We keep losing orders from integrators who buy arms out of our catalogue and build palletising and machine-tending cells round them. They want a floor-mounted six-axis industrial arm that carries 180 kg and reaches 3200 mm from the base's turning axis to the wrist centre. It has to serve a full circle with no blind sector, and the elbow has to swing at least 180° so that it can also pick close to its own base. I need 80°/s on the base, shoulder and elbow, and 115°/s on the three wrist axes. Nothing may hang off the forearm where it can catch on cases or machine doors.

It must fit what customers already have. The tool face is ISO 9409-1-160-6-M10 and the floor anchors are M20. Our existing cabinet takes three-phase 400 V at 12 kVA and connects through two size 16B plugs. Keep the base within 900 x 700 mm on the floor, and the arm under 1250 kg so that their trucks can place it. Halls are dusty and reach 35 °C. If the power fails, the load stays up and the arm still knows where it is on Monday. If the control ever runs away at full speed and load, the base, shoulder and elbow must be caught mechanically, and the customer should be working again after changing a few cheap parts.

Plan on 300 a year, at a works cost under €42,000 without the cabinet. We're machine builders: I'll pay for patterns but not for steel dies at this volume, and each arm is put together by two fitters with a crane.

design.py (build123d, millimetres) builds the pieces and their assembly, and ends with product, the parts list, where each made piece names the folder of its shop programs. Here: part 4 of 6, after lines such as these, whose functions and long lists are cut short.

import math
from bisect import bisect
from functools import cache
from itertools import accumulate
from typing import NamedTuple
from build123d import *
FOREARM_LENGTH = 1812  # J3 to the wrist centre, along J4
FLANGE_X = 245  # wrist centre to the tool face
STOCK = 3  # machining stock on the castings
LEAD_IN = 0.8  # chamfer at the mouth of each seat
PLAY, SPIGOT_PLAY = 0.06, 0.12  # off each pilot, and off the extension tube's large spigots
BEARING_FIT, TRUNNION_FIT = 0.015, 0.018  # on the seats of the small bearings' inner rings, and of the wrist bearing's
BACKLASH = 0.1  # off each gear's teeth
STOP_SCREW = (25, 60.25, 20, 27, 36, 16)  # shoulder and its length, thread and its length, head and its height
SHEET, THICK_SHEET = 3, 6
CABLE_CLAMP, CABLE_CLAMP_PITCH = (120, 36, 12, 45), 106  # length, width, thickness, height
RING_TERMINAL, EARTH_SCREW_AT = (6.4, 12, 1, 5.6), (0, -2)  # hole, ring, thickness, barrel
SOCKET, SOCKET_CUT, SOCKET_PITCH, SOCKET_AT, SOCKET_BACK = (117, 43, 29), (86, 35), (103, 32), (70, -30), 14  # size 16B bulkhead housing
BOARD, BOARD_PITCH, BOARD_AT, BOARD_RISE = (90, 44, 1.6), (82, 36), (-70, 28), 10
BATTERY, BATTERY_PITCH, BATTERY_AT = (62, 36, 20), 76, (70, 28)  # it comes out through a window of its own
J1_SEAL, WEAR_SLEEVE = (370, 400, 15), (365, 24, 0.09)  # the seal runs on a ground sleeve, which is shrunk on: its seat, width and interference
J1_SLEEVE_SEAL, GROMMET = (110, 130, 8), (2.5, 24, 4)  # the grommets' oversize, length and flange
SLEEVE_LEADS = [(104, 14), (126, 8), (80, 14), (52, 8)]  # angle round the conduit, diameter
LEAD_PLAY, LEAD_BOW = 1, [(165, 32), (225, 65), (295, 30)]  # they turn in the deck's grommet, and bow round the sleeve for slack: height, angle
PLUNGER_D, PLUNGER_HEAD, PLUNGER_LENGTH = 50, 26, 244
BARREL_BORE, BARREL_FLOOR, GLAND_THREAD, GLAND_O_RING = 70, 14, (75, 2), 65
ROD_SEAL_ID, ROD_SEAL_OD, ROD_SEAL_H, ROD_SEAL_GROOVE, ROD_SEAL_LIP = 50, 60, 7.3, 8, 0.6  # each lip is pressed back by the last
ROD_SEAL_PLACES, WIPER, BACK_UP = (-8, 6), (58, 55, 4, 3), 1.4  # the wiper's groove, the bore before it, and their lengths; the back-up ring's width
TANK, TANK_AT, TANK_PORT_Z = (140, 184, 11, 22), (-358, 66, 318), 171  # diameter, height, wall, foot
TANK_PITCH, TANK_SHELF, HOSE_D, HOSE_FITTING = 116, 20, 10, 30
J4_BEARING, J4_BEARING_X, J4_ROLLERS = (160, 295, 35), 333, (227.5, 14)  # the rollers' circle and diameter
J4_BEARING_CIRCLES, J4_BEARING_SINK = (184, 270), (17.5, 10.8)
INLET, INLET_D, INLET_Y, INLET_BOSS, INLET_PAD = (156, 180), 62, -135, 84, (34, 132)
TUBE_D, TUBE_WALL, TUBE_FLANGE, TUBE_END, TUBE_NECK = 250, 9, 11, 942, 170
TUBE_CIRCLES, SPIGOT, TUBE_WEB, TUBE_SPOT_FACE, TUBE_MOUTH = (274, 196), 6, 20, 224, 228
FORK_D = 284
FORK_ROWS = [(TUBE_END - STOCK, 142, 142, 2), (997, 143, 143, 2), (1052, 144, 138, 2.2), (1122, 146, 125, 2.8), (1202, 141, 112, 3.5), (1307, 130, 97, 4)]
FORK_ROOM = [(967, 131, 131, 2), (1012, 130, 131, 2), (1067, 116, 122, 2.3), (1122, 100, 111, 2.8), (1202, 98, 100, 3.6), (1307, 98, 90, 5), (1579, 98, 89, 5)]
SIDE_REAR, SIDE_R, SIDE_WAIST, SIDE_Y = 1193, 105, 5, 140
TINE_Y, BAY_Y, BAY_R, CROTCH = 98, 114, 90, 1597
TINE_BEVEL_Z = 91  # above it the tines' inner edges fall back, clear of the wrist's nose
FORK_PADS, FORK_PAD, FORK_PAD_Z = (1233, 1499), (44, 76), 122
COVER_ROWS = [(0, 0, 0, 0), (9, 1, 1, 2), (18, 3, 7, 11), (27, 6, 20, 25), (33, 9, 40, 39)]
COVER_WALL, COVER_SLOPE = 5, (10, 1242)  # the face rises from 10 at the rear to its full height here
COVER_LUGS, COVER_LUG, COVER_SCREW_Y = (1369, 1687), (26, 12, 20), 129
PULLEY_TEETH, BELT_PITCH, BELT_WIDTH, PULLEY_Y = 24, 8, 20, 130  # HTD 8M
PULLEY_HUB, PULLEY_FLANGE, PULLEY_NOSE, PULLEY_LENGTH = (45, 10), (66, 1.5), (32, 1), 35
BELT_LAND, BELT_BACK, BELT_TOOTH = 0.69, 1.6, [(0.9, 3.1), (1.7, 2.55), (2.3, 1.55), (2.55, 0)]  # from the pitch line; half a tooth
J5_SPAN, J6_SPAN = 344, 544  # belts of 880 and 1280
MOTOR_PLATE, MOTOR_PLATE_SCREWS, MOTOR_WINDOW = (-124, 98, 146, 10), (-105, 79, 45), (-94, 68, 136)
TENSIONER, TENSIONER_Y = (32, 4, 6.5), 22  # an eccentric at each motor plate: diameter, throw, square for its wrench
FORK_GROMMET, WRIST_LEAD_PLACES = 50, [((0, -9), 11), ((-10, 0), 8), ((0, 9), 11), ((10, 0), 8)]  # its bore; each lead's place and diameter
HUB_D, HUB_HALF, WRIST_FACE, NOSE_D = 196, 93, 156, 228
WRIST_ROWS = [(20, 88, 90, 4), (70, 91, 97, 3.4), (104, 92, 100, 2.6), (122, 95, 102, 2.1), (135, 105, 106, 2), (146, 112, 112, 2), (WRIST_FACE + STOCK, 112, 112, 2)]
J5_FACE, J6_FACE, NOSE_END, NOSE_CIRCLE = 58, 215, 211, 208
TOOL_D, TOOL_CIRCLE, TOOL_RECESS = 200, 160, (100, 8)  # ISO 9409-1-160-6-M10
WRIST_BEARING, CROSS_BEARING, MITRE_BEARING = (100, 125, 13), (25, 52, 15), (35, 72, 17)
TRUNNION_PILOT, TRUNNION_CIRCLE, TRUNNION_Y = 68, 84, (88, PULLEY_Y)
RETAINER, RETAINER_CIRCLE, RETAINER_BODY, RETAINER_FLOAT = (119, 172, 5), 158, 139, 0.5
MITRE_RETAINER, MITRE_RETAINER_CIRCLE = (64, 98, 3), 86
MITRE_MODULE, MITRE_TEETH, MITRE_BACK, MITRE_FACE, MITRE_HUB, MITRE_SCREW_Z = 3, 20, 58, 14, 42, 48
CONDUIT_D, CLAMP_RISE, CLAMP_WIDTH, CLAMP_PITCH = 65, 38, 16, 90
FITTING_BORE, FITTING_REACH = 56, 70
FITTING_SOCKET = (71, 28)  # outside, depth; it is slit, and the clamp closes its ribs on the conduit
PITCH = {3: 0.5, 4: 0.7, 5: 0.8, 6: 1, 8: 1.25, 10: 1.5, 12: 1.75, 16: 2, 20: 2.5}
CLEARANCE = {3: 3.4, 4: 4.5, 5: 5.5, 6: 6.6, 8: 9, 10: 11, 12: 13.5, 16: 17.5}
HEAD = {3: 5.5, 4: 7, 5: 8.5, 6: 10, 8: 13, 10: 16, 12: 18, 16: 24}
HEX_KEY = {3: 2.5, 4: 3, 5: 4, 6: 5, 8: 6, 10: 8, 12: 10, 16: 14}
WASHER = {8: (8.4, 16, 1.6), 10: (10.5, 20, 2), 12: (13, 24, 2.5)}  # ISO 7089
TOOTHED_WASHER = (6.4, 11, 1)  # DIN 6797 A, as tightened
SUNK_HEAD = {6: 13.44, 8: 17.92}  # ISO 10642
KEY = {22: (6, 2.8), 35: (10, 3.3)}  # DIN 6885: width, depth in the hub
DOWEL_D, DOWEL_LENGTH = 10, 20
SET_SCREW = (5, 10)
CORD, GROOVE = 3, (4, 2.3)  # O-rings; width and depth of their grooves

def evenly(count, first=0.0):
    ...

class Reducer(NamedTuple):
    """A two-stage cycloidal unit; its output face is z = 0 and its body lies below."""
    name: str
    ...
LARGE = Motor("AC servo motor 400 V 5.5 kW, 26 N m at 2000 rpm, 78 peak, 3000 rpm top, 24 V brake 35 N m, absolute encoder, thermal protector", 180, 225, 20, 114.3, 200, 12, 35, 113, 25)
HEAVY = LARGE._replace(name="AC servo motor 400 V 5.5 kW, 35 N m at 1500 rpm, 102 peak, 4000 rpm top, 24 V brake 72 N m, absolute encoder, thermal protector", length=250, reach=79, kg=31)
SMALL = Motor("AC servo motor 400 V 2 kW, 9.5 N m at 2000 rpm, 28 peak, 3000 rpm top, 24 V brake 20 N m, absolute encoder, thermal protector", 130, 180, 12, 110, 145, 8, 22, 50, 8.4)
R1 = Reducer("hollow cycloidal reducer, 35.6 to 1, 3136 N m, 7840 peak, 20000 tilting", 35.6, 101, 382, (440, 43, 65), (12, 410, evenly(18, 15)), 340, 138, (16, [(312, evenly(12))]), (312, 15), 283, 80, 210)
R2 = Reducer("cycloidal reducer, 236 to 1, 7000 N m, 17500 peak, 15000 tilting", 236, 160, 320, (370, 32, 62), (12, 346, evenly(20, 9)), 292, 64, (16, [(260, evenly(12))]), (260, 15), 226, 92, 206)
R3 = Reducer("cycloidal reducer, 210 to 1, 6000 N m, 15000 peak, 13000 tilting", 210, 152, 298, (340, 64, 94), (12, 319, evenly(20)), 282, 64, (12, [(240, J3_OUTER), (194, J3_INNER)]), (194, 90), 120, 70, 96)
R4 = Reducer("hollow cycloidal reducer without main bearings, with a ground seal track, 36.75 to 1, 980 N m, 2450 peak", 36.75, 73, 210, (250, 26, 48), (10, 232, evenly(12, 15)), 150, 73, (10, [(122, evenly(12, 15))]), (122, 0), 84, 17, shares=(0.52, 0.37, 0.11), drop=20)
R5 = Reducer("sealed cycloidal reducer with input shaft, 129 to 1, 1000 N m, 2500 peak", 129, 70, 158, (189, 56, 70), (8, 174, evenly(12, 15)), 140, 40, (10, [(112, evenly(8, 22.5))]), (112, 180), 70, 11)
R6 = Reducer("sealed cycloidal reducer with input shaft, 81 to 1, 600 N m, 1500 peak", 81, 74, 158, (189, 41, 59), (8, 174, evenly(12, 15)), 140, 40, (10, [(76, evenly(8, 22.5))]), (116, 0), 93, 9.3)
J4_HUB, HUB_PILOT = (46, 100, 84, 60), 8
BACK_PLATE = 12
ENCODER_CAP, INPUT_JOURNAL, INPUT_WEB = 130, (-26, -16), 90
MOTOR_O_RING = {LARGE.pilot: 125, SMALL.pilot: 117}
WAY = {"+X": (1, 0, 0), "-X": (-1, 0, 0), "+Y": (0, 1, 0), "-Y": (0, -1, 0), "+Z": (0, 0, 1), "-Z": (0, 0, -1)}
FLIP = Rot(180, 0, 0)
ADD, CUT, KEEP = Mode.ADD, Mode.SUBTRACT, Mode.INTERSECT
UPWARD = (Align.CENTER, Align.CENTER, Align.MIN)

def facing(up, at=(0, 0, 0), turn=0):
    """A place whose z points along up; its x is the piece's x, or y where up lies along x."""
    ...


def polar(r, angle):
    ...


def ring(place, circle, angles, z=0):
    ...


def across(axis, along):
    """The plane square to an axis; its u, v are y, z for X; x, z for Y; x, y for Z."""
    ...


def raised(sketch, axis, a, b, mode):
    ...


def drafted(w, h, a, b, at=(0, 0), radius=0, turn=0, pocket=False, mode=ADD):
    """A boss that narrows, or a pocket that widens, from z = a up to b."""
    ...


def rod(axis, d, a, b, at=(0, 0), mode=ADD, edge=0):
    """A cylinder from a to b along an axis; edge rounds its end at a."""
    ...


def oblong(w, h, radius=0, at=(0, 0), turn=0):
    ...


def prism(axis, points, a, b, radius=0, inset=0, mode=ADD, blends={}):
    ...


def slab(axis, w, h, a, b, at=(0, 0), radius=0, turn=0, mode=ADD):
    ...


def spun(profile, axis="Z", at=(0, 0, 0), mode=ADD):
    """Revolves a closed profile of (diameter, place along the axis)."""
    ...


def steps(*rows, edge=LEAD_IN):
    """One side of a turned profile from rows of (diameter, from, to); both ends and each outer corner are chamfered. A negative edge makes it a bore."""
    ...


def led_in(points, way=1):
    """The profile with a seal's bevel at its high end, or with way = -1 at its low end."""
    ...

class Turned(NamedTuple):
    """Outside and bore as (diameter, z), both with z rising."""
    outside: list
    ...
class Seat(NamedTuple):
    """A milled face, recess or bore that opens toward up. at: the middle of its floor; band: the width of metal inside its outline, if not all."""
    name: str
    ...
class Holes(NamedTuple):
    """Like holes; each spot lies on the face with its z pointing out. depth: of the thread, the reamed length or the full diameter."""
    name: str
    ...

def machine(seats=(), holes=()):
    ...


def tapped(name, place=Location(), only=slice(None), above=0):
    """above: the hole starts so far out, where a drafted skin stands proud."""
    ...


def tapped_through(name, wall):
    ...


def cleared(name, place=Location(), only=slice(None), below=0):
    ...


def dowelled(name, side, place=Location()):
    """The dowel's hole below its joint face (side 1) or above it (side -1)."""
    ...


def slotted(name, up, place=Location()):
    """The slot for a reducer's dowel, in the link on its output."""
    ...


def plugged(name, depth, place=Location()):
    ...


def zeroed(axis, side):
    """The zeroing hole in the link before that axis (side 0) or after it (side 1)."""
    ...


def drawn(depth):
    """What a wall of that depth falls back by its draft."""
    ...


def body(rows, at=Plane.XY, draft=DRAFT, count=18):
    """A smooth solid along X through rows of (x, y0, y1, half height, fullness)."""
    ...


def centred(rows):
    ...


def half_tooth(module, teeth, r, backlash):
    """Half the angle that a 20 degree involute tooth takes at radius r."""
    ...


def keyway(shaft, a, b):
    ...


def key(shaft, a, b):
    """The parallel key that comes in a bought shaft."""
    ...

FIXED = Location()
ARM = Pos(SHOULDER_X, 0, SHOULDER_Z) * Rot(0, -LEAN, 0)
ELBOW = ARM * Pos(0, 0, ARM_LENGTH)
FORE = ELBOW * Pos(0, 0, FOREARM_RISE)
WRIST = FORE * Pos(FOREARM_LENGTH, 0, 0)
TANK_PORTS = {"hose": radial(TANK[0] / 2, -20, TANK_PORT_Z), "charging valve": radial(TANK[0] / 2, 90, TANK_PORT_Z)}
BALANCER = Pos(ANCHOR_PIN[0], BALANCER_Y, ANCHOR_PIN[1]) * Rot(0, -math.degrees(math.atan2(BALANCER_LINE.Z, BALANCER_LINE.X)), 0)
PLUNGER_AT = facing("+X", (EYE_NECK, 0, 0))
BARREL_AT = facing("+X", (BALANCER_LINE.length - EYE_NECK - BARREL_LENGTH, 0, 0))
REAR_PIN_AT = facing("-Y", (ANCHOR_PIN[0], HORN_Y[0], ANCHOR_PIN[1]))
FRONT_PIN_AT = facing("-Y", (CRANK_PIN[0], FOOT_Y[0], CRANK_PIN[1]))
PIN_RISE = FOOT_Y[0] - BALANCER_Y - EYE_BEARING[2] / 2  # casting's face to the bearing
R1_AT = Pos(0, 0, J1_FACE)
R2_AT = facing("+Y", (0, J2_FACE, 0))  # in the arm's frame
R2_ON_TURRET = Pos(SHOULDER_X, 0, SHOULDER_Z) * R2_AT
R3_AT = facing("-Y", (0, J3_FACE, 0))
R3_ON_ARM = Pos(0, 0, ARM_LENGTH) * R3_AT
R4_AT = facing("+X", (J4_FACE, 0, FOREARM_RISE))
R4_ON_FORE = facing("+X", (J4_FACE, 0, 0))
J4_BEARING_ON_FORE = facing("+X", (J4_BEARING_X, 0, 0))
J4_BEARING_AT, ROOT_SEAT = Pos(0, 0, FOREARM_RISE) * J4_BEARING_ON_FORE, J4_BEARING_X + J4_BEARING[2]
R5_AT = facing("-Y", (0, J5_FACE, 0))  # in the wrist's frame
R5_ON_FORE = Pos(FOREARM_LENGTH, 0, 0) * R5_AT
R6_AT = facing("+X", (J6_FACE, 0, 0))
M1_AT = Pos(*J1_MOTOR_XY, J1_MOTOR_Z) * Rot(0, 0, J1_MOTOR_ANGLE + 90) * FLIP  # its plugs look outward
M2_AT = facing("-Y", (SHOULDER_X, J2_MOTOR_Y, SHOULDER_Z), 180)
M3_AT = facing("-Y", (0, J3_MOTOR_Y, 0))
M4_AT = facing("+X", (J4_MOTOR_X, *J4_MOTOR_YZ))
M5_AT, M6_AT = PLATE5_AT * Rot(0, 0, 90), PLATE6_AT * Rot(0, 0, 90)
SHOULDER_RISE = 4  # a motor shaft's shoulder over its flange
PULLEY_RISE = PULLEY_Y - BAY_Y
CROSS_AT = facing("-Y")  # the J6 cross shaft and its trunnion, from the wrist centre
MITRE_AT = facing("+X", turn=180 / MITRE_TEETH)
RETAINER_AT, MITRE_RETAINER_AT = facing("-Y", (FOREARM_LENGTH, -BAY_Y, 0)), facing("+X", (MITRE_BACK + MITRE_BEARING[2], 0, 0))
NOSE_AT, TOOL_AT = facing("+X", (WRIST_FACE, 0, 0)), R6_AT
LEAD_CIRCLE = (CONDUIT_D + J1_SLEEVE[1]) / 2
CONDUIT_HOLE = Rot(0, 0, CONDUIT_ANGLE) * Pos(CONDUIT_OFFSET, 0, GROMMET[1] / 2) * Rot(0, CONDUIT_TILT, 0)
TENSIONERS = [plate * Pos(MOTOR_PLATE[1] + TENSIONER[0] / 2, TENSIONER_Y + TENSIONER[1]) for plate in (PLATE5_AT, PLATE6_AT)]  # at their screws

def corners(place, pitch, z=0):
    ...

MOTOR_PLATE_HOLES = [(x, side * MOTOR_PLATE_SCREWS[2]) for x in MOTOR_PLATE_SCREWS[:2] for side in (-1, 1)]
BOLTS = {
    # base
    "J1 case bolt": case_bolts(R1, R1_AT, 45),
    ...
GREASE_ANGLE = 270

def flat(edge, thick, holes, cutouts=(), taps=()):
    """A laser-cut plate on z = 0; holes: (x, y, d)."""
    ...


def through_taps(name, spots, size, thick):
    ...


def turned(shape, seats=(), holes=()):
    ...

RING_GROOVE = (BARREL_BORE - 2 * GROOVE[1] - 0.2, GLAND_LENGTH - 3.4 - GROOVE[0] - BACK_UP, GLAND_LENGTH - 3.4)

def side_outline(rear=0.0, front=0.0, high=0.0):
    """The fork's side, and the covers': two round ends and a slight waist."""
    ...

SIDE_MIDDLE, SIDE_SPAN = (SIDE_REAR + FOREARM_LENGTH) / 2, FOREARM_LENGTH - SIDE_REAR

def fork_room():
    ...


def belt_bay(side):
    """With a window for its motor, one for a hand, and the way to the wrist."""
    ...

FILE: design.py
@cache
def fork_casting():
    gap = lambda grown: oblong(400 + 2 * grown, 2 * (TINE_Y + grown), 24 + grown, (CROTCH + 200, 0)).face()
    half = [(0, 0), (TINE_BEVEL_Z, drawn(TINE_BEVEL_Z)), (TINE_BEVEL_Z + 20, 20)]
    with BuildPart() as fork:
        raised(side_outline(), "Y", -SIDE_Y - STOCK, SIDE_Y + STOCK, ADD)
        slab("X", 300, 60, FOREARM_LENGTH + SIDE_R - 0.5, FOREARM_LENGTH + SIDE_R + 1, mode=CUT)  # flats to stand on while the rear is faced
        add(body(centred(FORK_ROWS), count=14))
        for x in FORK_PADS:
            slab("Z", *FORK_PAD, BAY_R, SIDE_R - 3, at=(x, 0), radius=8)
            drafted(*FORK_PAD, SIDE_R - 3, FORK_PAD_Z + STOCK, (x, 0), 8)
        loft([across("Z", side * z) * gap(grown) for side, rows in ((-1, half[:0:-1]), (1, half)) for z, grown in rows], ruled=True, mode=CUT)
        for room in (fork_room(), belt_bay(1), belt_bay(-1)):
            add(room, mode=CUT)
    return fork.part


def bay_seats(up, span):
    side = WAY[up][1]
    return [Seat("cover face", up, (SIDE_MIDDLE, side * SIDE_Y, 0), (SIDE_SPAN + 2 * SIDE_R + 2, 2 * SIDE_R + 2, SIDE_R + 1), 7, band=22),
            Seat("bay wall", up, (SIDE_MIDDLE, side * (BAY_Y + STOCK + 1), 0), (SIDE_SPAN + 2 * BAY_R, 2 * BAY_R, BAY_R), SIDE_Y - BAY_Y - STOCK - 1, band=STOCK + 1),
            Seat("motor plate seat", up, (FOREARM_LENGTH - span + sum(MOTOR_PLATE[:2]) / 2, side * BAY_Y, 0), (MOTOR_PLATE[1] - MOTOR_PLATE[0] + 10, MOTOR_PLATE[2] + 2, 34), STOCK),
            Seat("tensioner seat", up, tuple(TENSIONERS[side < 0].position), TENSIONER[0] + 2 * TENSIONER[1] + 2, STOCK)]


FORK_SEATS = [
    *(Seat("accessory pad", "+Z", (x, 0, FORK_PAD_Z), (FORK_PAD[0] + 4, FORK_PAD[1] + 4, 10), STOCK) for x in FORK_PADS),
    Seat("rear face", "-X", (TUBE_END, 0, 0), FORK_D + 8, STOCK, band=68),
    Seat("tube pilot", "-X", (TUBE_END + SPIGOT + 2, 0, 0), TUBE_NECK, SPIGOT + 2, band=STOCK + 1, fit="bore"),
    Seat("grommet bore", "-X", (FORK_ROOM[0][0] + 1, 0, 0), FORK_GROMMET, FORK_ROOM[0][0] - TUBE_END - SPIGOT - 3, band=STOCK + 1),
    *bay_seats("+Y", J5_SPAN),
    Seat("J5 flange seat", "+Y", (FOREARM_LENGTH, BAY_Y, 0), R5.flange[0] + 2, SIDE_Y - BAY_Y, band=21),
    Seat("J5 pilot", "+Y", (FOREARM_LENGTH, TINE_Y - 1, 0), R5.body, BAY_Y - TINE_Y + 1, band=STOCK + 1, fit="bore"),
    *bay_seats("-Y", J6_SPAN),
    Seat("retainer seat", "-Y", (FOREARM_LENGTH, -BAY_Y, 0), RETAINER[1] + 3, STOCK + 2, band=23),
    Seat("retainer bore", "-Y", (FOREARM_LENGTH, 1 - TINE_Y, 0), RETAINER_BODY + 2 * RETAINER_FLOAT, BAY_Y - TINE_Y + 1, band=STOCK + 1, fit="bore"),
]
FORK_HOLES = [tapped_through("Tube front bolt", FORK_ROOM[0][0] - TUBE_END), dowelled("Fork dowel", -1), tapped("J5 case bolt"), zeroed("J5", 0),
              *(tapped_through(name, BAY_Y - TINE_Y + 1) for name in ("Retainer screw", "Motor plate bolt", "Tensioner screw")),
              Holes("Cover screw", BOLTS["Cover screw"].spots, CLEARANCE[6], 14, sink=SUNK_HEAD[6]),
              Holes("accessory pad", [Pos(x, side * 24, FORK_PAD_Z) for x in FORK_PADS for side in (-1, 1)], 8, 12, "tap", PITCH[8])]


def make_fork():
    with BuildPart() as fork:
        add(fork_casting())
        machine(FORK_SEATS, FORK_HOLES)
    return fork.part


def cover_body(wall):
    """The side cover's outside, or with a wall the room in it."""
    height, rear = COVER_ROWS[-1][0], SIDE_REAR - SIDE_R
    rows = [(-STOCK - bool(wall), 0, 0, 0), *COVER_ROWS[1:]]
    thick = lambda t: wall * (1.5 - 1.3 * (max(t, 0) / height) ** 2)  # the wall grows toward the rim
    slope = [(rear - 5, COVER_SLOPE[0] - wall), ((rear + COVER_SLOPE[1]) / 2, height - wall - 6), (COVER_SLOPE[1] + 20, height - wall + 0.5)]
    with BuildSketch() as fall:
        with BuildLine():
            ThreePointArc(*((x, -SIDE_Y - t) for x, t in slope))
            Polyline((slope[2][0], -SIDE_Y - slope[2][1]), (slope[2][0], -200), (slope[0][0], -200), (slope[0][0], -SIDE_Y - slope[0][1]))
        make_face()
    with BuildPart() as cover:
        loft([across("Y", -SIDE_Y - t + wall * max(t, 0) / height) * side_outline(*(v + 0.5 + thick(t) for v in less)).face() for t, *less in rows])
        raised(fall.sketch, "Z", -120, 120, CUT)
    return cover.part


@cache
def cover_casting():
    wide, thick, long = COVER_LUG
    with BuildPart() as cover:
        add(cover_body(0))
        add(cover_body(COVER_WALL), mode=CUT)
        for x in COVER_LUGS:  # lugs that reach into the belt bay and take the screws
            for side in (-1, 1):
                lug = [(-SIDE_Y + long, BAY_R - thick), (-SIDE_Y + long, BAY_R + 2), (-SIDE_Y + STOCK, BAY_R + 3), (-SIDE_Y + STOCK, BAY_R + 8), (-SIDE_Y - 8, BAY_R + 7), (-SIDE_Y - 23, BAY_R - thick - 1), (-SIDE_Y + STOCK, BAY_R - thick - 0.5)]
                prism("X", [(y, side * z) for y, z in lug], x - wide / 2, x + wide / 2)
    return cover.part


COVER_SEATS = [Seat("rim and lugs", "+Y", (SIDE_MIDDLE, -SIDE_Y, 0), (SIDE_SPAN + 2 * (BAY_R + 20), 2 * (BAY_R + 20), BAY_R + 20), COVER_LUG[2] + 1, band=20.1)]
COVER_HOLES = [Holes("Cover screw", [facing(up, (x, -COVER_SCREW_Y, WAY[up][2] * (BAY_R - 0.1))) for x in COVER_LUGS for up in ("+Z", "-Z")], 6, COVER_LUG[1] + 3, "tap", PITCH[6])]


def make_side_cover():
    with BuildPart() as cover:
        add(cover_casting())
        machine(COVER_SEATS, COVER_HOLES)
    return cover.part


MOTOR_PLATE_TAPS = [through_taps("motor bolt", ring(Location(), SMALL.circle, evenly(4, 45)), SMALL.bolt, MOTOR_PLATE[3])]


def make_motor_plate():
    rear, front, high, thick = MOTOR_PLATE
    slots = [oblong(CLEARANCE[8] + 6, CLEARANCE[8] + 1, 5, p) for p in MOTOR_PLATE_HOLES]  # the belt is tightened along them
    return flat(oblong(front - rear, high, 34, ((rear + front) / 2, 0)), thick, [(0, 0, SMALL.pilot + 0.4)], slots, MOTOR_PLATE_TAPS)


def make_tensioner():
    d, throw, square = TENSIONER
    return flat(oblong(d, d, d / 2, (0, -throw)), THICK_SHEET, [(0, 0, CLEARANCE[8] - 0.6)], [oblong(square, square, 0.6, (0, -throw - 7.5))])


RETAINER_LIP = -WRIST_BEARING[2] - 1
RETAINER_SHAPE = Turned(steps((RETAINER_BODY, TINE_Y - BAY_Y, 0), (RETAINER[1], 0, RETAINER[2])), steps((RETAINER[0], TINE_Y - BAY_Y, RETAINER_LIP), (WRIST_BEARING[1], RETAINER_LIP, RETAINER[2]), edge=-0.5))
RETAINER_HOLES = [cleared("Retainer screw", RETAINER_AT)._replace(d=BOLTS["Retainer screw"].size + 2 * RETAINER_FLOAT)]


def make_bearing_retainer():
    return turned(RETAINER_SHAPE, holes=RETAINER_HOLES)


def make_mitre_retainer():
    bore, outside, thick = MITRE_RETAINER
    return flat(oblong(outside, outside, outside / 2), thick, [(*polar(MITRE_RETAINER_CIRCLE / 2, a), CLEARANCE[5]) for a in evenly(6, 30)] + [(0, 0, bore)])


# ---------------------------------------------------------------- Wrist
MITRE_WEB, MITRE_PASSAGE = (MITRE_BACK - 6, MITRE_BACK + MITRE_BEARING[2] + STOCK), MITRE_BEARING[1] - 6


@cache
def wrist_room():
    with BuildPart() as room:
        rod("Y", HUB_D - 28, -TRUNNION_Y[0] + 24, J5_FACE - 31)
        rod("Y", R5.dowel[0] - 22, 0, J5_FACE - 22)  # inside the J5 bolts, round the mitre gear
        slab("Y", 60, 200, -100, 100, at=(MITRE_WEB[0] + 30, 0), mode=CUT)
        spun([(0, MITRE_WEB[1]), (MITRE_RETAINER[1] + 6, MITRE_WEB[1]), (MITRE_RETAINER[1] + 14, 96), (R6.body - 2 * STOCK, 118), (R6.body - 2 * STOCK, WRIST_FACE + 10), (0, WRIST_FACE + 10)], "X")
        rod("X", MITRE_PASSAGE - 2 * STOCK, 30, 90)
        rod("Y", TRUNNION_PILOT - 2 * STOCK, -110, -50)
    return room.part


def wrist_recesses():
    """For the J5 reducer, and for the trunnion."""
    with BuildPart() as recesses:
        rod("Y", R5.body + 8, J5_FACE + 4 + STOCK, HUB_HALF + 10)
        rod("Y", R5.seal - 8, J5_FACE - 6, HUB_HALF, edge=4)
        rod("Y", WRIST_BEARING[0] + 14, -HUB_HALF - 10, -TRUNNION_Y[0] - STOCK)
    return recesses.part


@cache
def wrist_casting():
    with BuildPart() as wrist:
        rod("Y", HUB_D, -HUB_HALF, HUB_HALF)
        fillet(wrist.edges().filter_by(GeomType.CIRCLE), 5)
        add(body(centred(WRIST_ROWS), count=14))
        add([wrist_recesses(), wrist_room()], mode=CUT)
    return wrist.part


WRIST_SEATS = [
    Seat("J5 output face", "+Y", (0, J5_FACE + 4, 0), R5.body + 4, STOCK, band=53),
    Seat("J5 output pilot", "+Y", (0, J5_FACE, 0), R5.carrier, 4, band=42, fit="bore"),
    slotted("J5 dowel", "+Y"),
    Seat("trunnion face", "-Y", (0, -TRUNNION_Y[0], 0), WRIST_BEARING[0] + 8, STOCK, band=26),
    Seat("trunnion pilot", "-Y", (0, -MITRE_BACK + 2, 0), TRUNNION_PILOT, TRUNNION_Y[0] - MITRE_BACK + 2, band=STOCK + 1, fit="bore"),
    Seat("nose face", "+X", (WRIST_FACE, 0, 0), NOSE_D + 2, STOCK, band=42),
    Seat("J6 pilot", "+X", (J6_FACE - R6.length - 1, 0, 0), R6.body, R6.length + 1 - R6.flange[2], band=STOCK + 1, fit="bore"),
    Seat("mitre retainer seat", "+X", (MITRE_WEB[1] - STOCK, 0, 0), MITRE_RETAINER[1] + 3, STOCK, band=22),
    Seat("mitre bearing bore", "+X", (MITRE_BACK, 0, 0), MITRE_BEARING[1], MITRE_BEARING[2], band=STOCK + 4, fit="bore"),
    Seat("way in for the mitre gear", "+X", (MITRE_WEB[0] - 18, 0, 0), MITRE_PASSAGE, MITRE_BACK - MITRE_WEB[0] + 18, band=STOCK + 4),
]

WRIST_HOLES = [tapped("J5 output bolt"), tapped("Trunnion bolt"), tapped("J6 case bolt"), tapped("Nose screw"), tapped("Mitre retainer screw"),
               plugged("Wrist inlet", 16), plugged("Wrist outlet", 16), zeroed("J5", 1)]


def make_wrist_body():
    with BuildPart() as wrist:
        add(wrist_casting())
        machine(WRIST_SEATS, WRIST_HOLES)
    return wrist.part


CROSS_SEATS = (MITRE_BACK + CROSS_BEARING[2], PULLEY_Y - CROSS_BEARING[2])  # the shoulders between the cross shaft's bearings
TRUNNION_SHAPE = Turned(steps((TRUNNION_PILOT - PLAY, MITRE_BACK, TRUNNION_Y[0]), (WRIST_BEARING[0] + TRUNNION_FIT, TRUNNION_Y[0], BAY_Y), (WRIST_BEARING[0] + 7, BAY_Y, TRUNNION_Y[1] - 6), (TRUNNION_PILOT, TRUNNION_Y[1] - 6, TRUNNION_Y[1] - 1)),
                        steps((CROSS_BEARING[1], MITRE_BACK, CROSS_SEATS[0]), (CROSS_BEARING[1] - 7, *CROSS_SEATS), (CROSS_BEARING[1], CROSS_SEATS[1], TRUNNION_Y[1] - 1), edge=-0.5))
TRUNNION_HOLES = [cleared("Trunnion bolt", CROSS_AT)]
MITRE_NOSE = 27
CROSS_SHAPE = Turned(steps((SMALL.shaft - PLAY, MITRE_NOSE, MITRE_BACK), (CROSS_BEARING[0] + BEARING_FIT, MITRE_BACK, CROSS_SEATS[0]), (CROSS_BEARING[0] + 6, *CROSS_SEATS), (CROSS_BEARING[0] + BEARING_FIT, CROSS_SEATS[1], PULLEY_Y),
                           (SMALL.shaft - PLAY, PULLEY_Y, PULLEY_Y + PULLEY_LENGTH - 1), edge=0.5))
KEY_LENGTH, KEY_DEEP = 20, 3.5
CROSS_KEYS = ((MITRE_NOSE + MITRE_BACK) / 2, PULLEY_Y + PULLEY_LENGTH / 2)
INPUT_REACH, INPUT_KEY = 34, 24  # of the J5 and J6 reducers' input shafts
# The J6 input's shoulder lies so far behind the output face; the mitre shaft ends short of it, so that each is located by its own bearing alone
J6_SHOULDER, MITRE_END_PLAY = R6.length + 4, 1
MITRE_END = J6_FACE - J6_SHOULDER - MITRE_END_PLAY
MITRE_SHAPE = Turned(steps((SMALL.shaft - PLAY, MITRE_NOSE, MITRE_BACK), (MITRE_BEARING[0] + BEARING_FIT, MITRE_BACK, MITRE_BACK + MITRE_BEARING[2]), (MITRE_HUB, MITRE_BACK + MITRE_BEARING[2], MITRE_END), edge=0.5),
                     [(0, MITRE_END - INPUT_REACH), (SMALL.shaft, MITRE_END - INPUT_REACH), (SMALL.shaft, MITRE_END - 0.5), (SMALL.shaft + 1, MITRE_END)])


def key_seat(z):
    return Seat("keyway", "+X", (SMALL.shaft / 2 - KEY_DEEP, 0, z), (KEY[SMALL.shaft][0], KEY_LENGTH, KEY[SMALL.shaft][0] / 2), KEY_DEEP)


def make_trunnion():
    return turned(TRUNNION_SHAPE, holes=TRUNNION_HOLES)


def make_cross_shaft():
    return turned(CROSS_SHAPE, [key_seat(z) for z in CROSS_KEYS])


def make_mitre_shaft():
    with BuildPart() as shaft:
        spun(MITRE_SHAPE.profile())
        machine([key_seat(CROSS_KEYS[0])])
        keyway(SMALL.shaft, MITRE_END - INPUT_KEY, MITRE_END)
    return shaft.part


NOSE_LENGTH = NOSE_END - WRIST_FACE
NOSE_SHAPE = Turned(steps((NOSE_D + 4, 0, 5), (NOSE_D, 5, NOSE_LENGTH)), steps((R6.flange[0] + 0.1, 0, 30), (R6.body + 4, 30, NOSE_LENGTH), edge=-LEAD_IN))
NOSE_HOLES = [cleared("Nose screw", NOSE_AT), zeroed("J6", 0)]
TOOL_THICK = FLANGE_X - J6_FACE
TOOL_SHAPE = Turned(steps((R6.body - 4, -3, 6), (TOOL_D, 6, TOOL_THICK)), steps((R6.carrier, -3, 0), (50, 0, TOOL_THICK - TOOL_RECESS[1]), (TOOL_RECESS[0], TOOL_THICK - TOOL_RECESS[1], TOOL_THICK), edge=-LEAD_IN))
TOOL_SEATS = [Seat("output bolt counterbore", "+Z", tuple((TOOL_AT.inverse() * s).position), 17.5, 11) for s in BOLTS["J6 output bolt"].spots] + [slotted("J6 dowel", "-Z", TOOL_AT)]
TOOL_HOLES = [cleared("J6 output bolt", TOOL_AT), Holes("tool bolt", ring(Pos(0, 0, TOOL_THICK), TOOL_CIRCLE, evenly(6)), 10, 16, "tap", PITCH[10]),
              Holes("tool dowel", ring(Pos(0, 0, TOOL_THICK), TOOL_CIRCLE, [90]), 10, 12, "ream"), zeroed("J6", 1)]


def make_nose_ring():
    return turned(NOSE_SHAPE, holes=NOSE_HOLES)


def make_tool_flange():
    return turned(TOOL_SHAPE, TOOL_SEATS, TOOL_HOLES)


# ---------------------------------------------------------------- Bought pieces
def hexagon(across_flats, a, b, mode=ADD):
    with BuildSketch(mode=Mode.PRIVATE) as sketch:
        RegularPolygon(across_flats / 2, 6, major_radius=False)
    raised(sketch.sketch, "Z", a, b, mode)


@cache
def make_screw(kind, d, length):
    sunk_head = SUNK_HEAD.get(d, d)
    top = {"ISO4762": [(d, 0), (HEAD[d], 0), (HEAD[d], 0.9 * d), (HEAD[d] - 0.2 * d, d)],
           "ISO7380": [(d, 0), (1.75 * d, 0), (1.75 * d, 0.08 * d), (1.55 * d, 0.24 * d), (0.75 * d, 0.55 * d)],
           "ISO10642": [(d, (d - sunk_head) / 2), (sunk_head, 0)], "ISO4026": [(d, 0)]}[kind]
    high = top[-1][1]
    with BuildPart() as screw:
        spun([(0, -length), (d - 1.2, -length), (d, 0.6 - length), *top, (0, high)])
        hexagon({"ISO4762": HEX_KEY[d], "ISO4026": d / 2}.get(kind, 2 * d / 3), high - 0.5 * d, high, CUT)
    return screw.part


def screws(name):
    b = BOLTS[name]
    return [spot * make_screw(b.kind, b.size, b.length) for spot in b.spots]


def make_dowel():
    return turned(Turned(steps((DOWEL_D, 0, DOWEL_LENGTH), edge=1)))


def make_screw_plug(head=0):
    with BuildPart() as plug:
        spun([(0, -8), (9, -8), (10, -7.5), (10, 0), (0, 0)])
        if head:
            rod("Z", 14, 0, head)
        hexagon(5, head - 4, head, CUT)
    return plug.part


def make_charging_valve():
    with BuildPart() as valve:
        spun([(0, -7), (9, -7), (10, -6.5), (10, 0), (8, 0), (8, 11), (0, 11)])
        hexagon(13, 0, 5)
    return valve.part


def make_gauge():
    with BuildPart() as gauge:
        spun([(0, -7), (9, -7), (10, -6.5), (10, 0), (10, 4), (23, 4), (23, 14), (21, 15), (0, 15)])
        hexagon(12, 0, 4)
    return gauge.part


def make_hose_fitting():
    with BuildPart() as fitting:
        spun([(0, -7), (9, -7), (10, -6.5), (10, 0), (13, 0), (13, HOSE_FITTING), (0, HOSE_FITTING)])
        hexagon(14, 0, 10)
        rod("Z", 4, -7, HOSE_FITTING, mode=CUT)
    return fitting.part


TANK_TAPS = Holes("gas port", list(TANK_PORTS.values()), 10, 10, "tap", 1)


def make_gas_tank():
    d, high, wall, foot = TANK
    with BuildPart() as tank:
        slab("Z", d, d, 0, foot, radius=12)
        rod("Z", d, high, foot, edge=5)
        rod("Z", d - 2 * wall, foot, TANK_PORT_Z - 12, mode=CUT)
        rod("Z", 6, foot, TANK_PORT_Z + 3, mode=CUT)
        machine(holes=[TANK_TAPS, Holes("gas way", TANK_TAPS.spots, 4, d / 2), cleared("Tank bolt", Pos(TANK_AT))])
    return tank.part


def make_stop_screw():
    shoulder, long, size, thread_length, head, high = STOP_SCREW
    with BuildPart() as screw:
        spun(Turned(steps((size, -thread_length, 0), (shoulder - PLAY, 0, long), (head, long, long + high), edge=0.5)).profile())
        hexagon(12, long + high - 10, long + high, CUT)
    return screw.part


def make_j4_bearing_ring(outer):
    (bore, outside, wide), (circle, roller) = J4_BEARING, J4_ROLLERS
    gap, half = 0.5 if outer else -0.5, roller / math.sqrt(2)
    track = [(circle + gap, 0), (circle + gap, wide / 2 - half), (circle + gap + 2 * half, wide / 2), (circle + gap, wide / 2 + half), (circle + gap, wide)]
    if not outer:
        return turned(Turned(track, steps((bore, 0, wide), edge=-1.5)), holes=[J4_BEARING_TAPS])
    spots = [J4_BEARING_AT.inverse() * s for s in BOLTS["J4 barrel bolt"].spots]
    return turned(Turned(steps((outside, 0, wide), edge=1.5), track), [Seat("counterbore", "+Z", tuple(s.position), *J4_BEARING_SINK) for s in spots], [cleared("J4 barrel bolt", J4_BEARING_AT)])


def make_wiper():
    groove, mouth, wide, long = WIPER
    with BuildPart() as wiper:
        spun([(PLUNGER_D - 0.8, 0), (PLUNGER_D + 1.6, 0), (mouth - 0.4, long), (groove, long), (groove, long + wide), (PLUNGER_D + 1, long + wide), (PLUNGER_D + 1, long)])
    return wiper.part


def make_back_up_ring():
    return turned(Turned([(BARREL_BORE, 0), (BARREL_BORE, BACK_UP)], [(RING_GROOVE[0], 0), (RING_GROOVE[0], BACK_UP)]))


@cache
def make_o_ring(bore, cord=CORD):
    with BuildPart() as o_ring:
        Torus((bore + cord) / 2, cord / 2)
    return o_ring.part


def o_ring_groove(bore):
    spun([(bore, 1), (bore, -GROOVE[1]), (bore + 2 * GROOVE[0], -GROOVE[1]), (bore + 2 * GROOVE[0], 1)], mode=CUT)


def make_wear_sleeve():
    seat, wide, tight = WEAR_SLEEVE
    return turned(Turned(led_in(steps((J1_SEAL[0] - PLAY, 0, wide), edge=0.5)), steps((seat - tight, 0, wide), edge=-0.3)))


def make_lip_seal(shaft, outer, wide):
    """Drawn as fitted. Its back lies on z = 0; it opens toward the grease."""
    section = [(0.25, 0), (0.93, 0), (1, 0.1), (1, 1), (0.75, 1), (0.72, 0.3), (0.36, 0.3), (0.36, 0.9), (0.2, 0.95), (0, 0.72), (0.2, 0.3)]
    with BuildPart() as seal:
        spun([(shaft + u * (outer - shaft) - PLAY * (u == 0), v * wide) for u, v in section])
    return seal.part


def make_rod_seal():
    r, w = ROD_SEAL_ID / 2, (ROD_SEAL_OD - ROD_SEAL_ID) / 2
    m = r + w / 2
    with BuildPart() as seal:
        with BuildSketch(Plane.XZ):
            with BuildLine():  # heel, outer lip, the open U, inner lip; the flanks stand back behind the lips
                Polyline((m, 0.55 * ROD_SEAL_H), (m - 0.2 * w, ROD_SEAL_H), (r + 0.12 * w, ROD_SEAL_H), (r - ROD_SEAL_LIP, 0.82 * ROD_SEAL_H), (r + 0.05 * w, 0.4 * ROD_SEAL_H), (r + 0.02 * w, 0.06 * ROD_SEAL_H), (r + 0.07 * w, 0),
                         (r + 0.93 * w, 0), (r + 0.98 * w, 0.06 * ROD_SEAL_H), (r + 0.95 * w, 0.4 * ROD_SEAL_H), (r + w + ROD_SEAL_LIP, 0.82 * ROD_SEAL_H), (r + 0.88 * w, ROD_SEAL_H), (m + 0.2 * w, ROD_SEAL_H), (m, 0.55 * ROD_SEAL_H))
            make_face()
            fillet(vertices().sort_by(lambda v: abs(v.X - m) + abs(v.Z - 0.55 * ROD_SEAL_H))[0], 0.1 * w)
        revolve(axis=Axis.Z)
    return seal.part


@cache
def make_bearing_ring(size, outer, corner=0.3):
    bore, outside, wide = size
    split = bore + 0.32 * (outside - bore)
    a, b = (split + 0.1, outside) if outer else (bore, split)
    return turned(Turned(steps((b, 0, wide), edge=0.3), steps((a, 0, wide), edge=-corner)))


def make_key():
    with BuildPart() as parallel_key:
        slab("Z", KEY[SMALL.shaft][0], KEY_LENGTH, 0, KEY[SMALL.shaft][0], radius=KEY[SMALL.shaft][0] / 2)
    return parallel_key.part


def make_standoff():
    with BuildPart() as standoff:
        hexagon(5.5, 0, BOARD_RISE)
        rod("Z", 3, -6, 0)
        rod("Z", 3, BOARD_RISE - 6, BOARD_RISE, mode=CUT)
    return standoff.part


def make_socket():
    long, wide, high = SOCKET
    with BuildPart() as socket:
        slab("Z", long, wide, 0, 4, radius=4)
        slab("Z", long - 24, wide, 4, high, radius=5)
        slab("Z", long - 32, wide - 8, high - 12, high, radius=2, mode=CUT)
        slab("Z", SOCKET_CUT[0] - 2, SOCKET_CUT[1] - 2, -SOCKET_BACK, 0, radius=2)
        with Locations(*corners(Location(), SOCKET_PITCH)):
            Cylinder(CLEARANCE[4] / 2, 4, align=UPWARD, mode=CUT)
    return socket.part


def make_battery():
    with BuildPart() as battery:
        slab("Z", *BATTERY[:2], 0, BATTERY[2], radius=4)
        slab("Z", BATTERY_PITCH + 12, BATTERY[1] + 8, 0, 2, radius=4)
        for side in (-1, 1):
            rod("Z", CLEARANCE[4], 0, 2, at=(side * BATTERY_PITCH / 2, 0), mode=CUT)
    return battery.part


def make_grommet(bore, leads, flanged=False, slanted=False):
    """Closes a bore round the leads; the slanted hole grips the conduit."""
    over, long, flange = GROMMET
    with BuildPart() as grommet:
        rod("Z", bore + over, 0, long)
        if flanged:
            rod("Z", bore + 10, -flange, 0)
        for at, size in leads:
            rod("Z", size, -flange, long, at=at, mode=CUT)
        if slanted:
            with Locations(CONDUIT_HOLE):
                Cylinder(CONDUIT_D / 2, 3 * long, mode=CUT)
    return grommet.part


def make_cable_clamp(leads, size=CABLE_CLAMP):
    """Stands on two legs, and keeps the leads' pull and twist from the sockets."""
    long, wide, thick, high = size
    with BuildPart() as clamp:
        slab("Z", long, wide, high - thick, high, radius=4)
        for side in (-1, 1):
            rod("Z", thick, 0, high, at=(side * CABLE_CLAMP_PITCH / 2, 0))
            rod("Z", CLEARANCE[5], 0, high, at=(side * CABLE_CLAMP_PITCH / 2, 0), mode=CUT)
        for (u, v), d in leads:
            rod("Z", d, 0, high, at=(-u, -v), mode=CUT)
    return clamp.part


def make_ring_terminal():
    hole, outside, thick, barrel = RING_TERMINAL
    with BuildPart() as terminal:
        rod("Z", outside, 0, thick)
        slab("Z", 13, 4.8, 0, thick, at=(6.5, 0))
        rod("X", barrel, 12.2, 18.4, at=(0, barrel / 2))
        rod("X", barrel - 2 * thick, 12, 19, at=(0, barrel / 2), mode=CUT)
        rod("Z", hole, 0, thick, mode=CUT)
    return terminal.part


def make_toothed_washer():
    bore, outside, thick = TOOTHED_WASHER
    with BuildPart() as washer:
        with BuildSketch():
            Circle(outside / 2)
            Circle(bore / 2, mode=CUT)
            with PolarLocations(outside / 2, 8):
                Rectangle(2.4, 1.6, mode=CUT)
        extrude(amount=thick)
    return washer.part


@cache
def make_washer(size):
    bore, outside, thick = WASHER[size]
    return turned(Turned([(outside, 0), (outside, thick)], [(bore, 0), (bore, thick)]))


def washers(name):
    b = BOLTS[name]
    return [spot * Pos(0, 0, -WASHER[b.size][2]) * make_washer(b.size) for spot in b.spots]


def make_conduit_clamp(bore):
    """Cradle and cap, drawn as one; the conduit runs along y."""
    with BuildPart() as clamp:
        slab("Z", CLAMP_PITCH + 16, CLAMP_WIDTH, 0, 3, radius=3)
        slab("Z", bore + 4, CLAMP_WIDTH, 0, CLAMP_RISE)
        for d, mode in ((bore + 4, ADD), (bore, CUT)):
            rod("Y", d, -CLAMP_WIDTH / 2, CLAMP_WIDTH / 2, at=(0, CLAMP_RISE), mode=mode)
        for side in (-1, 1):
            rod("Z", CLEARANCE[6], 0, 3, at=(side * CLAMP_PITCH / 2, 0), mode=CUT)
    return clamp.part


def make_conduit_elbow():
    mouth = FITTING_REACH - FITTING_SOCKET[1]
    with BuildLine(Plane.XZ) as way:
        RadiusArc((0, 0), (CLAMP_RISE, CLAMP_RISE), CLAMP_RISE)
        Line((CLAMP_RISE, CLAMP_RISE), (FITTING_REACH, CLAMP_RISE))
    with BuildPart() as fitting:
        with BuildSketch():
            Circle(CONDUIT_D / 2)
            Circle(FITTING_BORE / 2, mode=CUT)
        sweep(path=way.wire())
        rod("X", FITTING_SOCKET[0], mouth - 3, FITTING_REACH, at=(0, CLAMP_RISE))
        for d, start in ((FITTING_BORE, mouth - 3), (CONDUIT_D, mouth)):
            rod("X", d, start, FITTING_REACH, at=(0, CLAMP_RISE), mode=CUT)
        slab("X", FITTING_SOCKET[0] + 2, 2, mouth + 3, FITTING_REACH, at=(0, CLAMP_RISE), mode=CUT)
        spun([(FITTING_BORE, -10), (INLET_D - 2, -10), (INLET_D - 0.4, -9), (INLET_D - 0.4, 0), (FITTING_BORE, 0)])
    return fitting.part


def motor_plug(motor, encoder):
    """Middle of the power or the encoder plug, and its size."""
    size = motor.square * (0.16 if encoder else 0.22)
    return (0, (ENCODER_CAP if encoder else motor.square) / 2 - 3 + size / 2, -motor.length * (0.92 if encoder else 0.72)), size


def motor_section(motor, a, b, encoder=None):
    """The eight-sided housing between two parts of the motor's length, with its angled plug."""
    with BuildSketch(mode=Mode.PRIVATE) as sketch:
        RegularPolygon((ENCODER_CAP if encoder else motor.square) / 2 - 2, 8, major_radius=False, rotation=22.5)
    raised(sketch.sketch, "Z", -b * motor.length, -a * motor.length, ADD)
    if encoder is not None:
        (x, y, z), size = motor_plug(motor, encoder)
        slab("Y", size, size, y - size / 2, y + size / 2, at=(0, z), radius=3)
        rod("X", 0.7 * size, 0, size, at=(y, z))


@cache
def make_motor_stator(motor):
    with BuildPart() as stator:
        slab("Z", motor.square, motor.square, -motor.flange, 0)
        rod("Z", motor.circle + 2.5 * motor.bolt, -motor.flange, 0, mode=KEEP)
        rod("Z", motor.pilot - PLAY, 0, 3)
        motor_section(motor, 0.05, 0.6)
        o_ring_groove(MOTOR_O_RING[motor.pilot])
        rod("Z", motor.square / 2, -0.6 * motor.length, -motor.flange - 10, mode=CUT)
        rod("Z", motor.shaft + 10, -motor.flange - 10, 3, mode=CUT)
        with PolarLocations(motor.circle / 2, 4, 45):
            Cylinder(CLEARANCE[motor.bolt] / 2, 2 * motor.flange, mode=CUT)
    return stator.part


@cache
def make_motor_brake(motor):
    with BuildPart() as brake:
        motor_section(motor, 0.6, 0.84, encoder=False)
        rod("Z", motor.shaft, -0.84 * motor.length, -0.6 * motor.length, mode=CUT)
    return brake.part


@cache
def make_motor_encoder(motor):
    with BuildPart() as encoder:
        motor_section(motor, 0.84, 1, encoder=True)
        rod("Z", motor.shaft, -0.9 * motor.length, -0.84 * motor.length, mode=CUT)
    return encoder.part


def shaft_thread(motor):
    size = {35: 12, 22: 8}[motor.shaft]
    return Holes("shaft end", [Pos(0, 0, motor.reach)], size, 2.5 * size, "tap", PITCH[size])


@cache
def make_motor_rotor(motor):
    core = (0.3 - 0.6 * motor.length, -motor.flange - 10.3)
    with BuildPart() as rotor:
        spun(Turned(steps((motor.shaft - 0.1, -0.88 * motor.length, core[0]), (motor.square / 2 - 1.5, *core), (motor.shaft + 9.9, core[1], SHOULDER_RISE), (motor.shaft - PLAY / 2, SHOULDER_RISE, motor.reach), edge=0.5)).profile())
        key(motor.shaft, SHOULDER_RISE + 4, motor.reach - 3)
        machine(holes=[shaft_thread(motor)])
    return rotor.part


class Gearing(NamedTuple):
    """How a reducer is fitted: its places in the links that carry its case and its output."""
    unit: Reducer
    case_at: Location
    carrier_at: Location
    closed: bool  # the case has a back plate


GEARING = {"J1": Gearing(R1, R1_AT, R1_AT, False), "J2": Gearing(R2, R2_AT, R2_ON_TURRET, True), "J3": Gearing(R3, R3_AT, R3_ON_ARM, True),
           "J4": Gearing(R4, R4_AT, R4_ON_FORE, False), "J5": Gearing(R5, R5_ON_FORE, R5_AT, False), "J6": Gearing(R6, R6_AT, R6_AT, False)}


def make_reducer_case(axis):
    unit, place, _, closed = GEARING[axis]
    (flange, top, under), room = unit.flange, unit.carrier + 0.2
    rows = [(unit.body - PLAY, -unit.length, -under)] * (under < unit.length) + [(flange - PLAY, -under, -top), (unit.body - PLAY, -top, -unit.drop)]
    bore = [(unit.bore, -unit.length, BACK_PLATE - unit.length)] * closed + [(room, closed * BACK_PLATE - unit.length, -unit.drop)]
    windows = [Holes("grease window", ring(Location(), unit.grease, evenly(12), BACK_PLATE - unit.length), 20, BACK_PLATE + 1)] * closed
    return turned(Turned(steps(*rows), steps(*bore, edge=-0.3)), holes=[cleared(axis + " case bolt", place), *windows])


def output_holes(axis):
    return (cleared if axis in ("J1", "J5") else tapped)(axis + " output bolt", GEARING[axis].carrier_at)


def make_reducer_carrier(axis):
    unit, _, place, closed = GEARING[axis]
    back = -max(unit.length - closed * (BACK_PLATE + 0.3), BOLTS[axis + " output bolt"].grip)
    with BuildPart() as carrier:
        spun(Turned(steps((unit.carrier - PLAY, back, 0)), steps((unit.bore, back, 0), edge=-0.3)).profile())
        o_ring_groove(unit.seal)
        if not closed:
            rod("Z", unit.bore + 8, *INPUT_JOURNAL, mode=CUT)
        if unit.grease:
            rod("Z", 8, back, 0, at=polar(unit.grease / 2, GREASE_ANGLE), mode=CUT)
        machine(holes=[output_holes(axis), dowelled(axis + " dowel", 1, place), *[J1_OUTLET] * (axis == "J1")])
        if axis == "J5":
            with Locations(*output_holes(axis).spots):
                Cylinder(HEAD[10] / 2 + 0.75, 10, align=UPWARD, mode=CUT)
    return carrier.part


def journal(unit):
    rod("Z", unit.bore + 7.9, INPUT_JOURNAL[0] + 0.05, INPUT_JOURNAL[1] - 0.05)


def make_hollow_input(unit, hub, end, face, bolts):
    """The hollow input of J1 and J4: it runs from z = end to a flange at z = face, which takes the centre gear."""
    bore, flange, _, pilot = hub
    way, tube = math.copysign(1, face), unit.bore - 1
    with BuildPart() as hollow:
        for d, a, b in ((tube, end, face), (flange, face - way * 16, face), (pilot - PLAY, face, face + way * HUB_PILOT)):
            rod("Z", d, a, b)
        journal(unit)
        rod("Z", bore, end, face + way * HUB_PILOT, mode=CUT)
        machine(holes=[bolts])
    return hollow.part


def make_input_gear(unit, length):
    """The input of J2 and J3, which comes loose and is bolted on the motor's keyed shaft; in the motor's frame."""
    with BuildPart() as gear:
        spun(Turned(steps((unit.bore - 1, SHOULDER_RISE, length)), steps((HEAVY.shaft, SHOULDER_RISE, HEAVY.reach + 1), (CLEARANCE[12], HEAVY.reach + 1, INPUT_WEB), (HEAD[12] + 2, INPUT_WEB, length), edge=-0.5)).profile())
        keyway(HEAVY.shaft, 0, HEAVY.reach)
    return gear.part


def make_input_shaft(unit, shoulder):
    """The keyed input of J5 and J6; its shoulder lies so far behind the output face."""
    end = -shoulder - INPUT_REACH + 1
    with BuildPart() as shaft:
        spun(Turned(steps((SMALL.shaft - PLAY / 2, end, -shoulder), (unit.bore - 1, -shoulder, -12), edge=0.5)).profile())
        journal(unit)
        key(SMALL.shaft, 1 - shoulder - INPUT_KEY, -shoulder - 2)
    return shaft.part


def make_pulley(on_motor):
    """The motor's has flanges, and a hub that reaches the shaft's shoulder; the wrist's has none, so that the belt slides on, and a nose that touches only the inner ring behind it."""
    tip = PULLEY_TEETH * BELT_PITCH / 2 / math.pi - BELT_LAND
    a, b = PULLEY_HUB[1] + PULLEY_FLANGE[1], PULLEY_LENGTH - PULLEY_FLANGE[1]
    with BuildSketch() as teeth:
        Circle(tip)
        with PolarLocations(tip - 0.6, PULLEY_TEETH):
            Circle(2.8, mode=CUT)
    with BuildPart() as pulley:
        if on_motor:
            rod("Z", PULLEY_HUB[0], SHOULDER_RISE - PULLEY_RISE, PULLEY_HUB[1])
            rod("Z", PULLEY_FLANGE[0], PULLEY_HUB[1], a)
            rod("Z", PULLEY_FLANGE[0], b, PULLEY_LENGTH)
        else:
            rod("Z", PULLEY_NOSE[0], 0, PULLEY_NOSE[1])
            rod("Z", PULLEY_HUB[0], PULLEY_NOSE[1], PULLEY_HUB[1])
        raised(teeth.sketch, "Z", *((a, b) if on_motor else (PULLEY_HUB[1], PULLEY_LENGTH)), ADD)
        rod("Z", SMALL.shaft, -PULLEY_RISE, PULLEY_LENGTH, mode=CUT)
        keyway(SMALL.shaft, -PULLEY_RISE, PULLEY_LENGTH)
        rod("Y", SET_SCREW[0], 0, PULLEY_HUB[0], at=(0, PULLEY_HUB[1] / 2), mode=CUT)
    return pulley.part


def make_belt(span):
    """Round two like pulleys, at the origin and at x = span."""
    r, turn = PULLEY_TEETH * BELT_PITCH / 2 / math.pi, PULLEY_TEETH * BELT_PITCH / 2

    def along(s, out):
        run, s = divmod(s % (2 * (span + turn)), span + turn)
        x, y = (s, r + out) if s < span else (span + (r + out) * math.sin((s - span) / r), (r + out) * math.cos((s - span) / r))
        return (span - x, -y) if run else (x, y)

    tooth = [(-u, h) for u, h in BELT_TOOTH[::-1]] + BELT_TOOTH
    inside = [along(k * BELT_PITCH + u, -BELT_LAND - h) for k in range(2 * span // BELT_PITCH + PULLEY_TEETH) for u, h in tooth]
    with BuildPart() as belt:
        with BuildSketch():
            with Locations((span / 2, 0)):
                SlotCenterToCenter(span, 2 * (r + BELT_BACK))
            Polygon(*inside[::-1], align=None, mode=CUT)
        extrude(amount=BELT_WIDTH / 2, both=True)
    return belt.part


def make_mitre_gear():
    """Its cone's apex is the origin; a tooth points along +x."""
    cone, virtual = MITRE_MODULE * MITRE_TEETH / math.sqrt(2), MITRE_TEETH * math.sqrt(2)
    small, tip, root = 1 - MITRE_FACE / cone, MITRE_MODULE, -1.25 * MITRE_MODULE
    on_cone = lambda size, out: (size * (cone + out) * math.sqrt(2), size * (cone - out) / math.sqrt(2))
    gap = [(out, (cone + out) * (math.pi / virtual - half_tooth(MITRE_MODULE, virtual, cone + out, 2 * BACKLASH))) for out in (root, root / 2, 0, tip / 2, tip, tip + 1)]
    ends = [Wire.make_polygon([Vector(cone + out, side * half * math.sqrt(2), cone - out) * (size / math.sqrt(2)) for side in (1, -1) for out, half in gap[::side]]) for size in (small - 0.1, 1.1)]
    cutter = Solid.make_loft(ends, ruled=True)
    front, heel = on_cone(small, root - 2), on_cone(1, root - 3)
    with BuildPart() as gear:
        spun([(SMALL.shaft, front[1]), front, on_cone(small, tip), on_cone(1, tip), heel, (MITRE_HUB - 9, heel[1]), (MITRE_HUB - 9, MITRE_BACK), (SMALL.shaft, MITRE_BACK)])
        rod("Z", MITRE_HUB, heel[1], MITRE_BACK - 1)
        rod("Z", SMALL.shaft, 0, MITRE_BACK, mode=CUT)
        add([cutter.moved(Rot(0, 0, turn)) for turn in evenly(MITRE_TEETH, 180 / MITRE_TEETH)], mode=CUT)
        keyway(SMALL.shaft, 0, MITRE_BACK)
        rod("Y", SET_SCREW[0], 0, MITRE_HUB, at=(0, MITRE_SCREW_Z), mode=CUT)
    return gear.part


def set_screw_at(z):
    return facing("+Y", (0, (SMALL.shaft - PLAY / 2) / 2 + SET_SCREW[1], z))


def key_at(z):
    return facing("+X", key_seat(z).at)


# ---------------------------------------------------------------- Where the bought pieces sit
MOTORS = {"J1": (LARGE, M1_AT), "J2": (HEAVY, M2_AT), "J3": (HEAVY, ELBOW * M3_AT), "J4": (SMALL, ELBOW * M4_AT), "J5": (SMALL, FORE * M5_AT), "J6": (SMALL, FORE * M6_AT)}
M1, M2, M3, M4, M5, M6 = (place for _, place in MOTORS.values())
G1, G2, G3, G4, G5, G6 = R1_AT, R2_ON_TURRET, ARM * R3_ON_ARM, FORE * R4_ON_FORE, WRIST * R5_AT, WRIST * R6_AT  # the reducers' output faces
J1_GEAR_TAPS, J4_GEAR_TAPS = tapped("J1 gear bolt", R1_AT), tapped("J4 gear bolt", R4_AT)
J1_OUTLET, J4_BEARING_TAPS = plugged("J1 outlet", 10, R1_AT), tapped("J4 bearing bolt", J4_BEARING_ON_FORE)._replace(depth=J4_BEARING[2])
J1_LEAD_PLACES = [(polar(LEAD_CIRCLE / 2, angle), lead + LEAD_PLAY) for angle, lead in SLEEVE_LEADS]

FORK_GROMMET_AT = FORE * facing("-X", (FORK_ROOM[0][0], 0, 0))
CROSS, MITRE = WRIST * CROSS_AT, WRIST * MITRE_AT
PULLEYS = [M5 * Pos(0, 0, PULLEY_RISE), M6 * Pos(0, 0, PULLEY_RISE), G5 * Pos(0, 0, J5_FACE - PULLEY_Y) * FLIP, CROSS * Pos(0, 0, PULLEY_Y)]
PULLEY_TAP = Holes("set screw", [facing("+Y", (0, PULLEY_HUB[0] / 2, PULLEY_HUB[1] / 2))], SET_SCREW[0], (PULLEY_HUB[0] - SMALL.shaft) / 2, "tap", PITCH[5])
BELT_RISE = PULLEY_RISE + (PULLEY_HUB[1] + PULLEY_LENGTH) / 2
PINS = [REAR_PIN_AT, ARM * FRONT_PIN_AT]
EYE_BEARINGS = [pin * Pos(0, 0, PIN_RISE) for pin in PINS]
CROSS_BEARINGS = [CROSS * Pos(0, 0, z) for z in (MITRE_BACK, CROSS_SEATS[1])]
WRIST_BEARING_AT = CROSS * Pos(0, 0, BAY_Y - WRIST_BEARING[2])
GLAND_AT, PLUNGER = BALANCER * BARREL_AT, BALANCER * PLUNGER_AT
SUNK = Pos(0, 0, CORD / 2 - GROOVE[1])  # an O-ring in its groove
LINKS = {"base": FIXED, "turret": FIXED, "lower arm": ARM, "elbow": ELBOW, "forearm": FORE, "wrist": WRIST}
DOWEL_LINKS = ["turret", "turret", "lower arm", "forearm", "wrist", "wrist", "forearm", "forearm"]
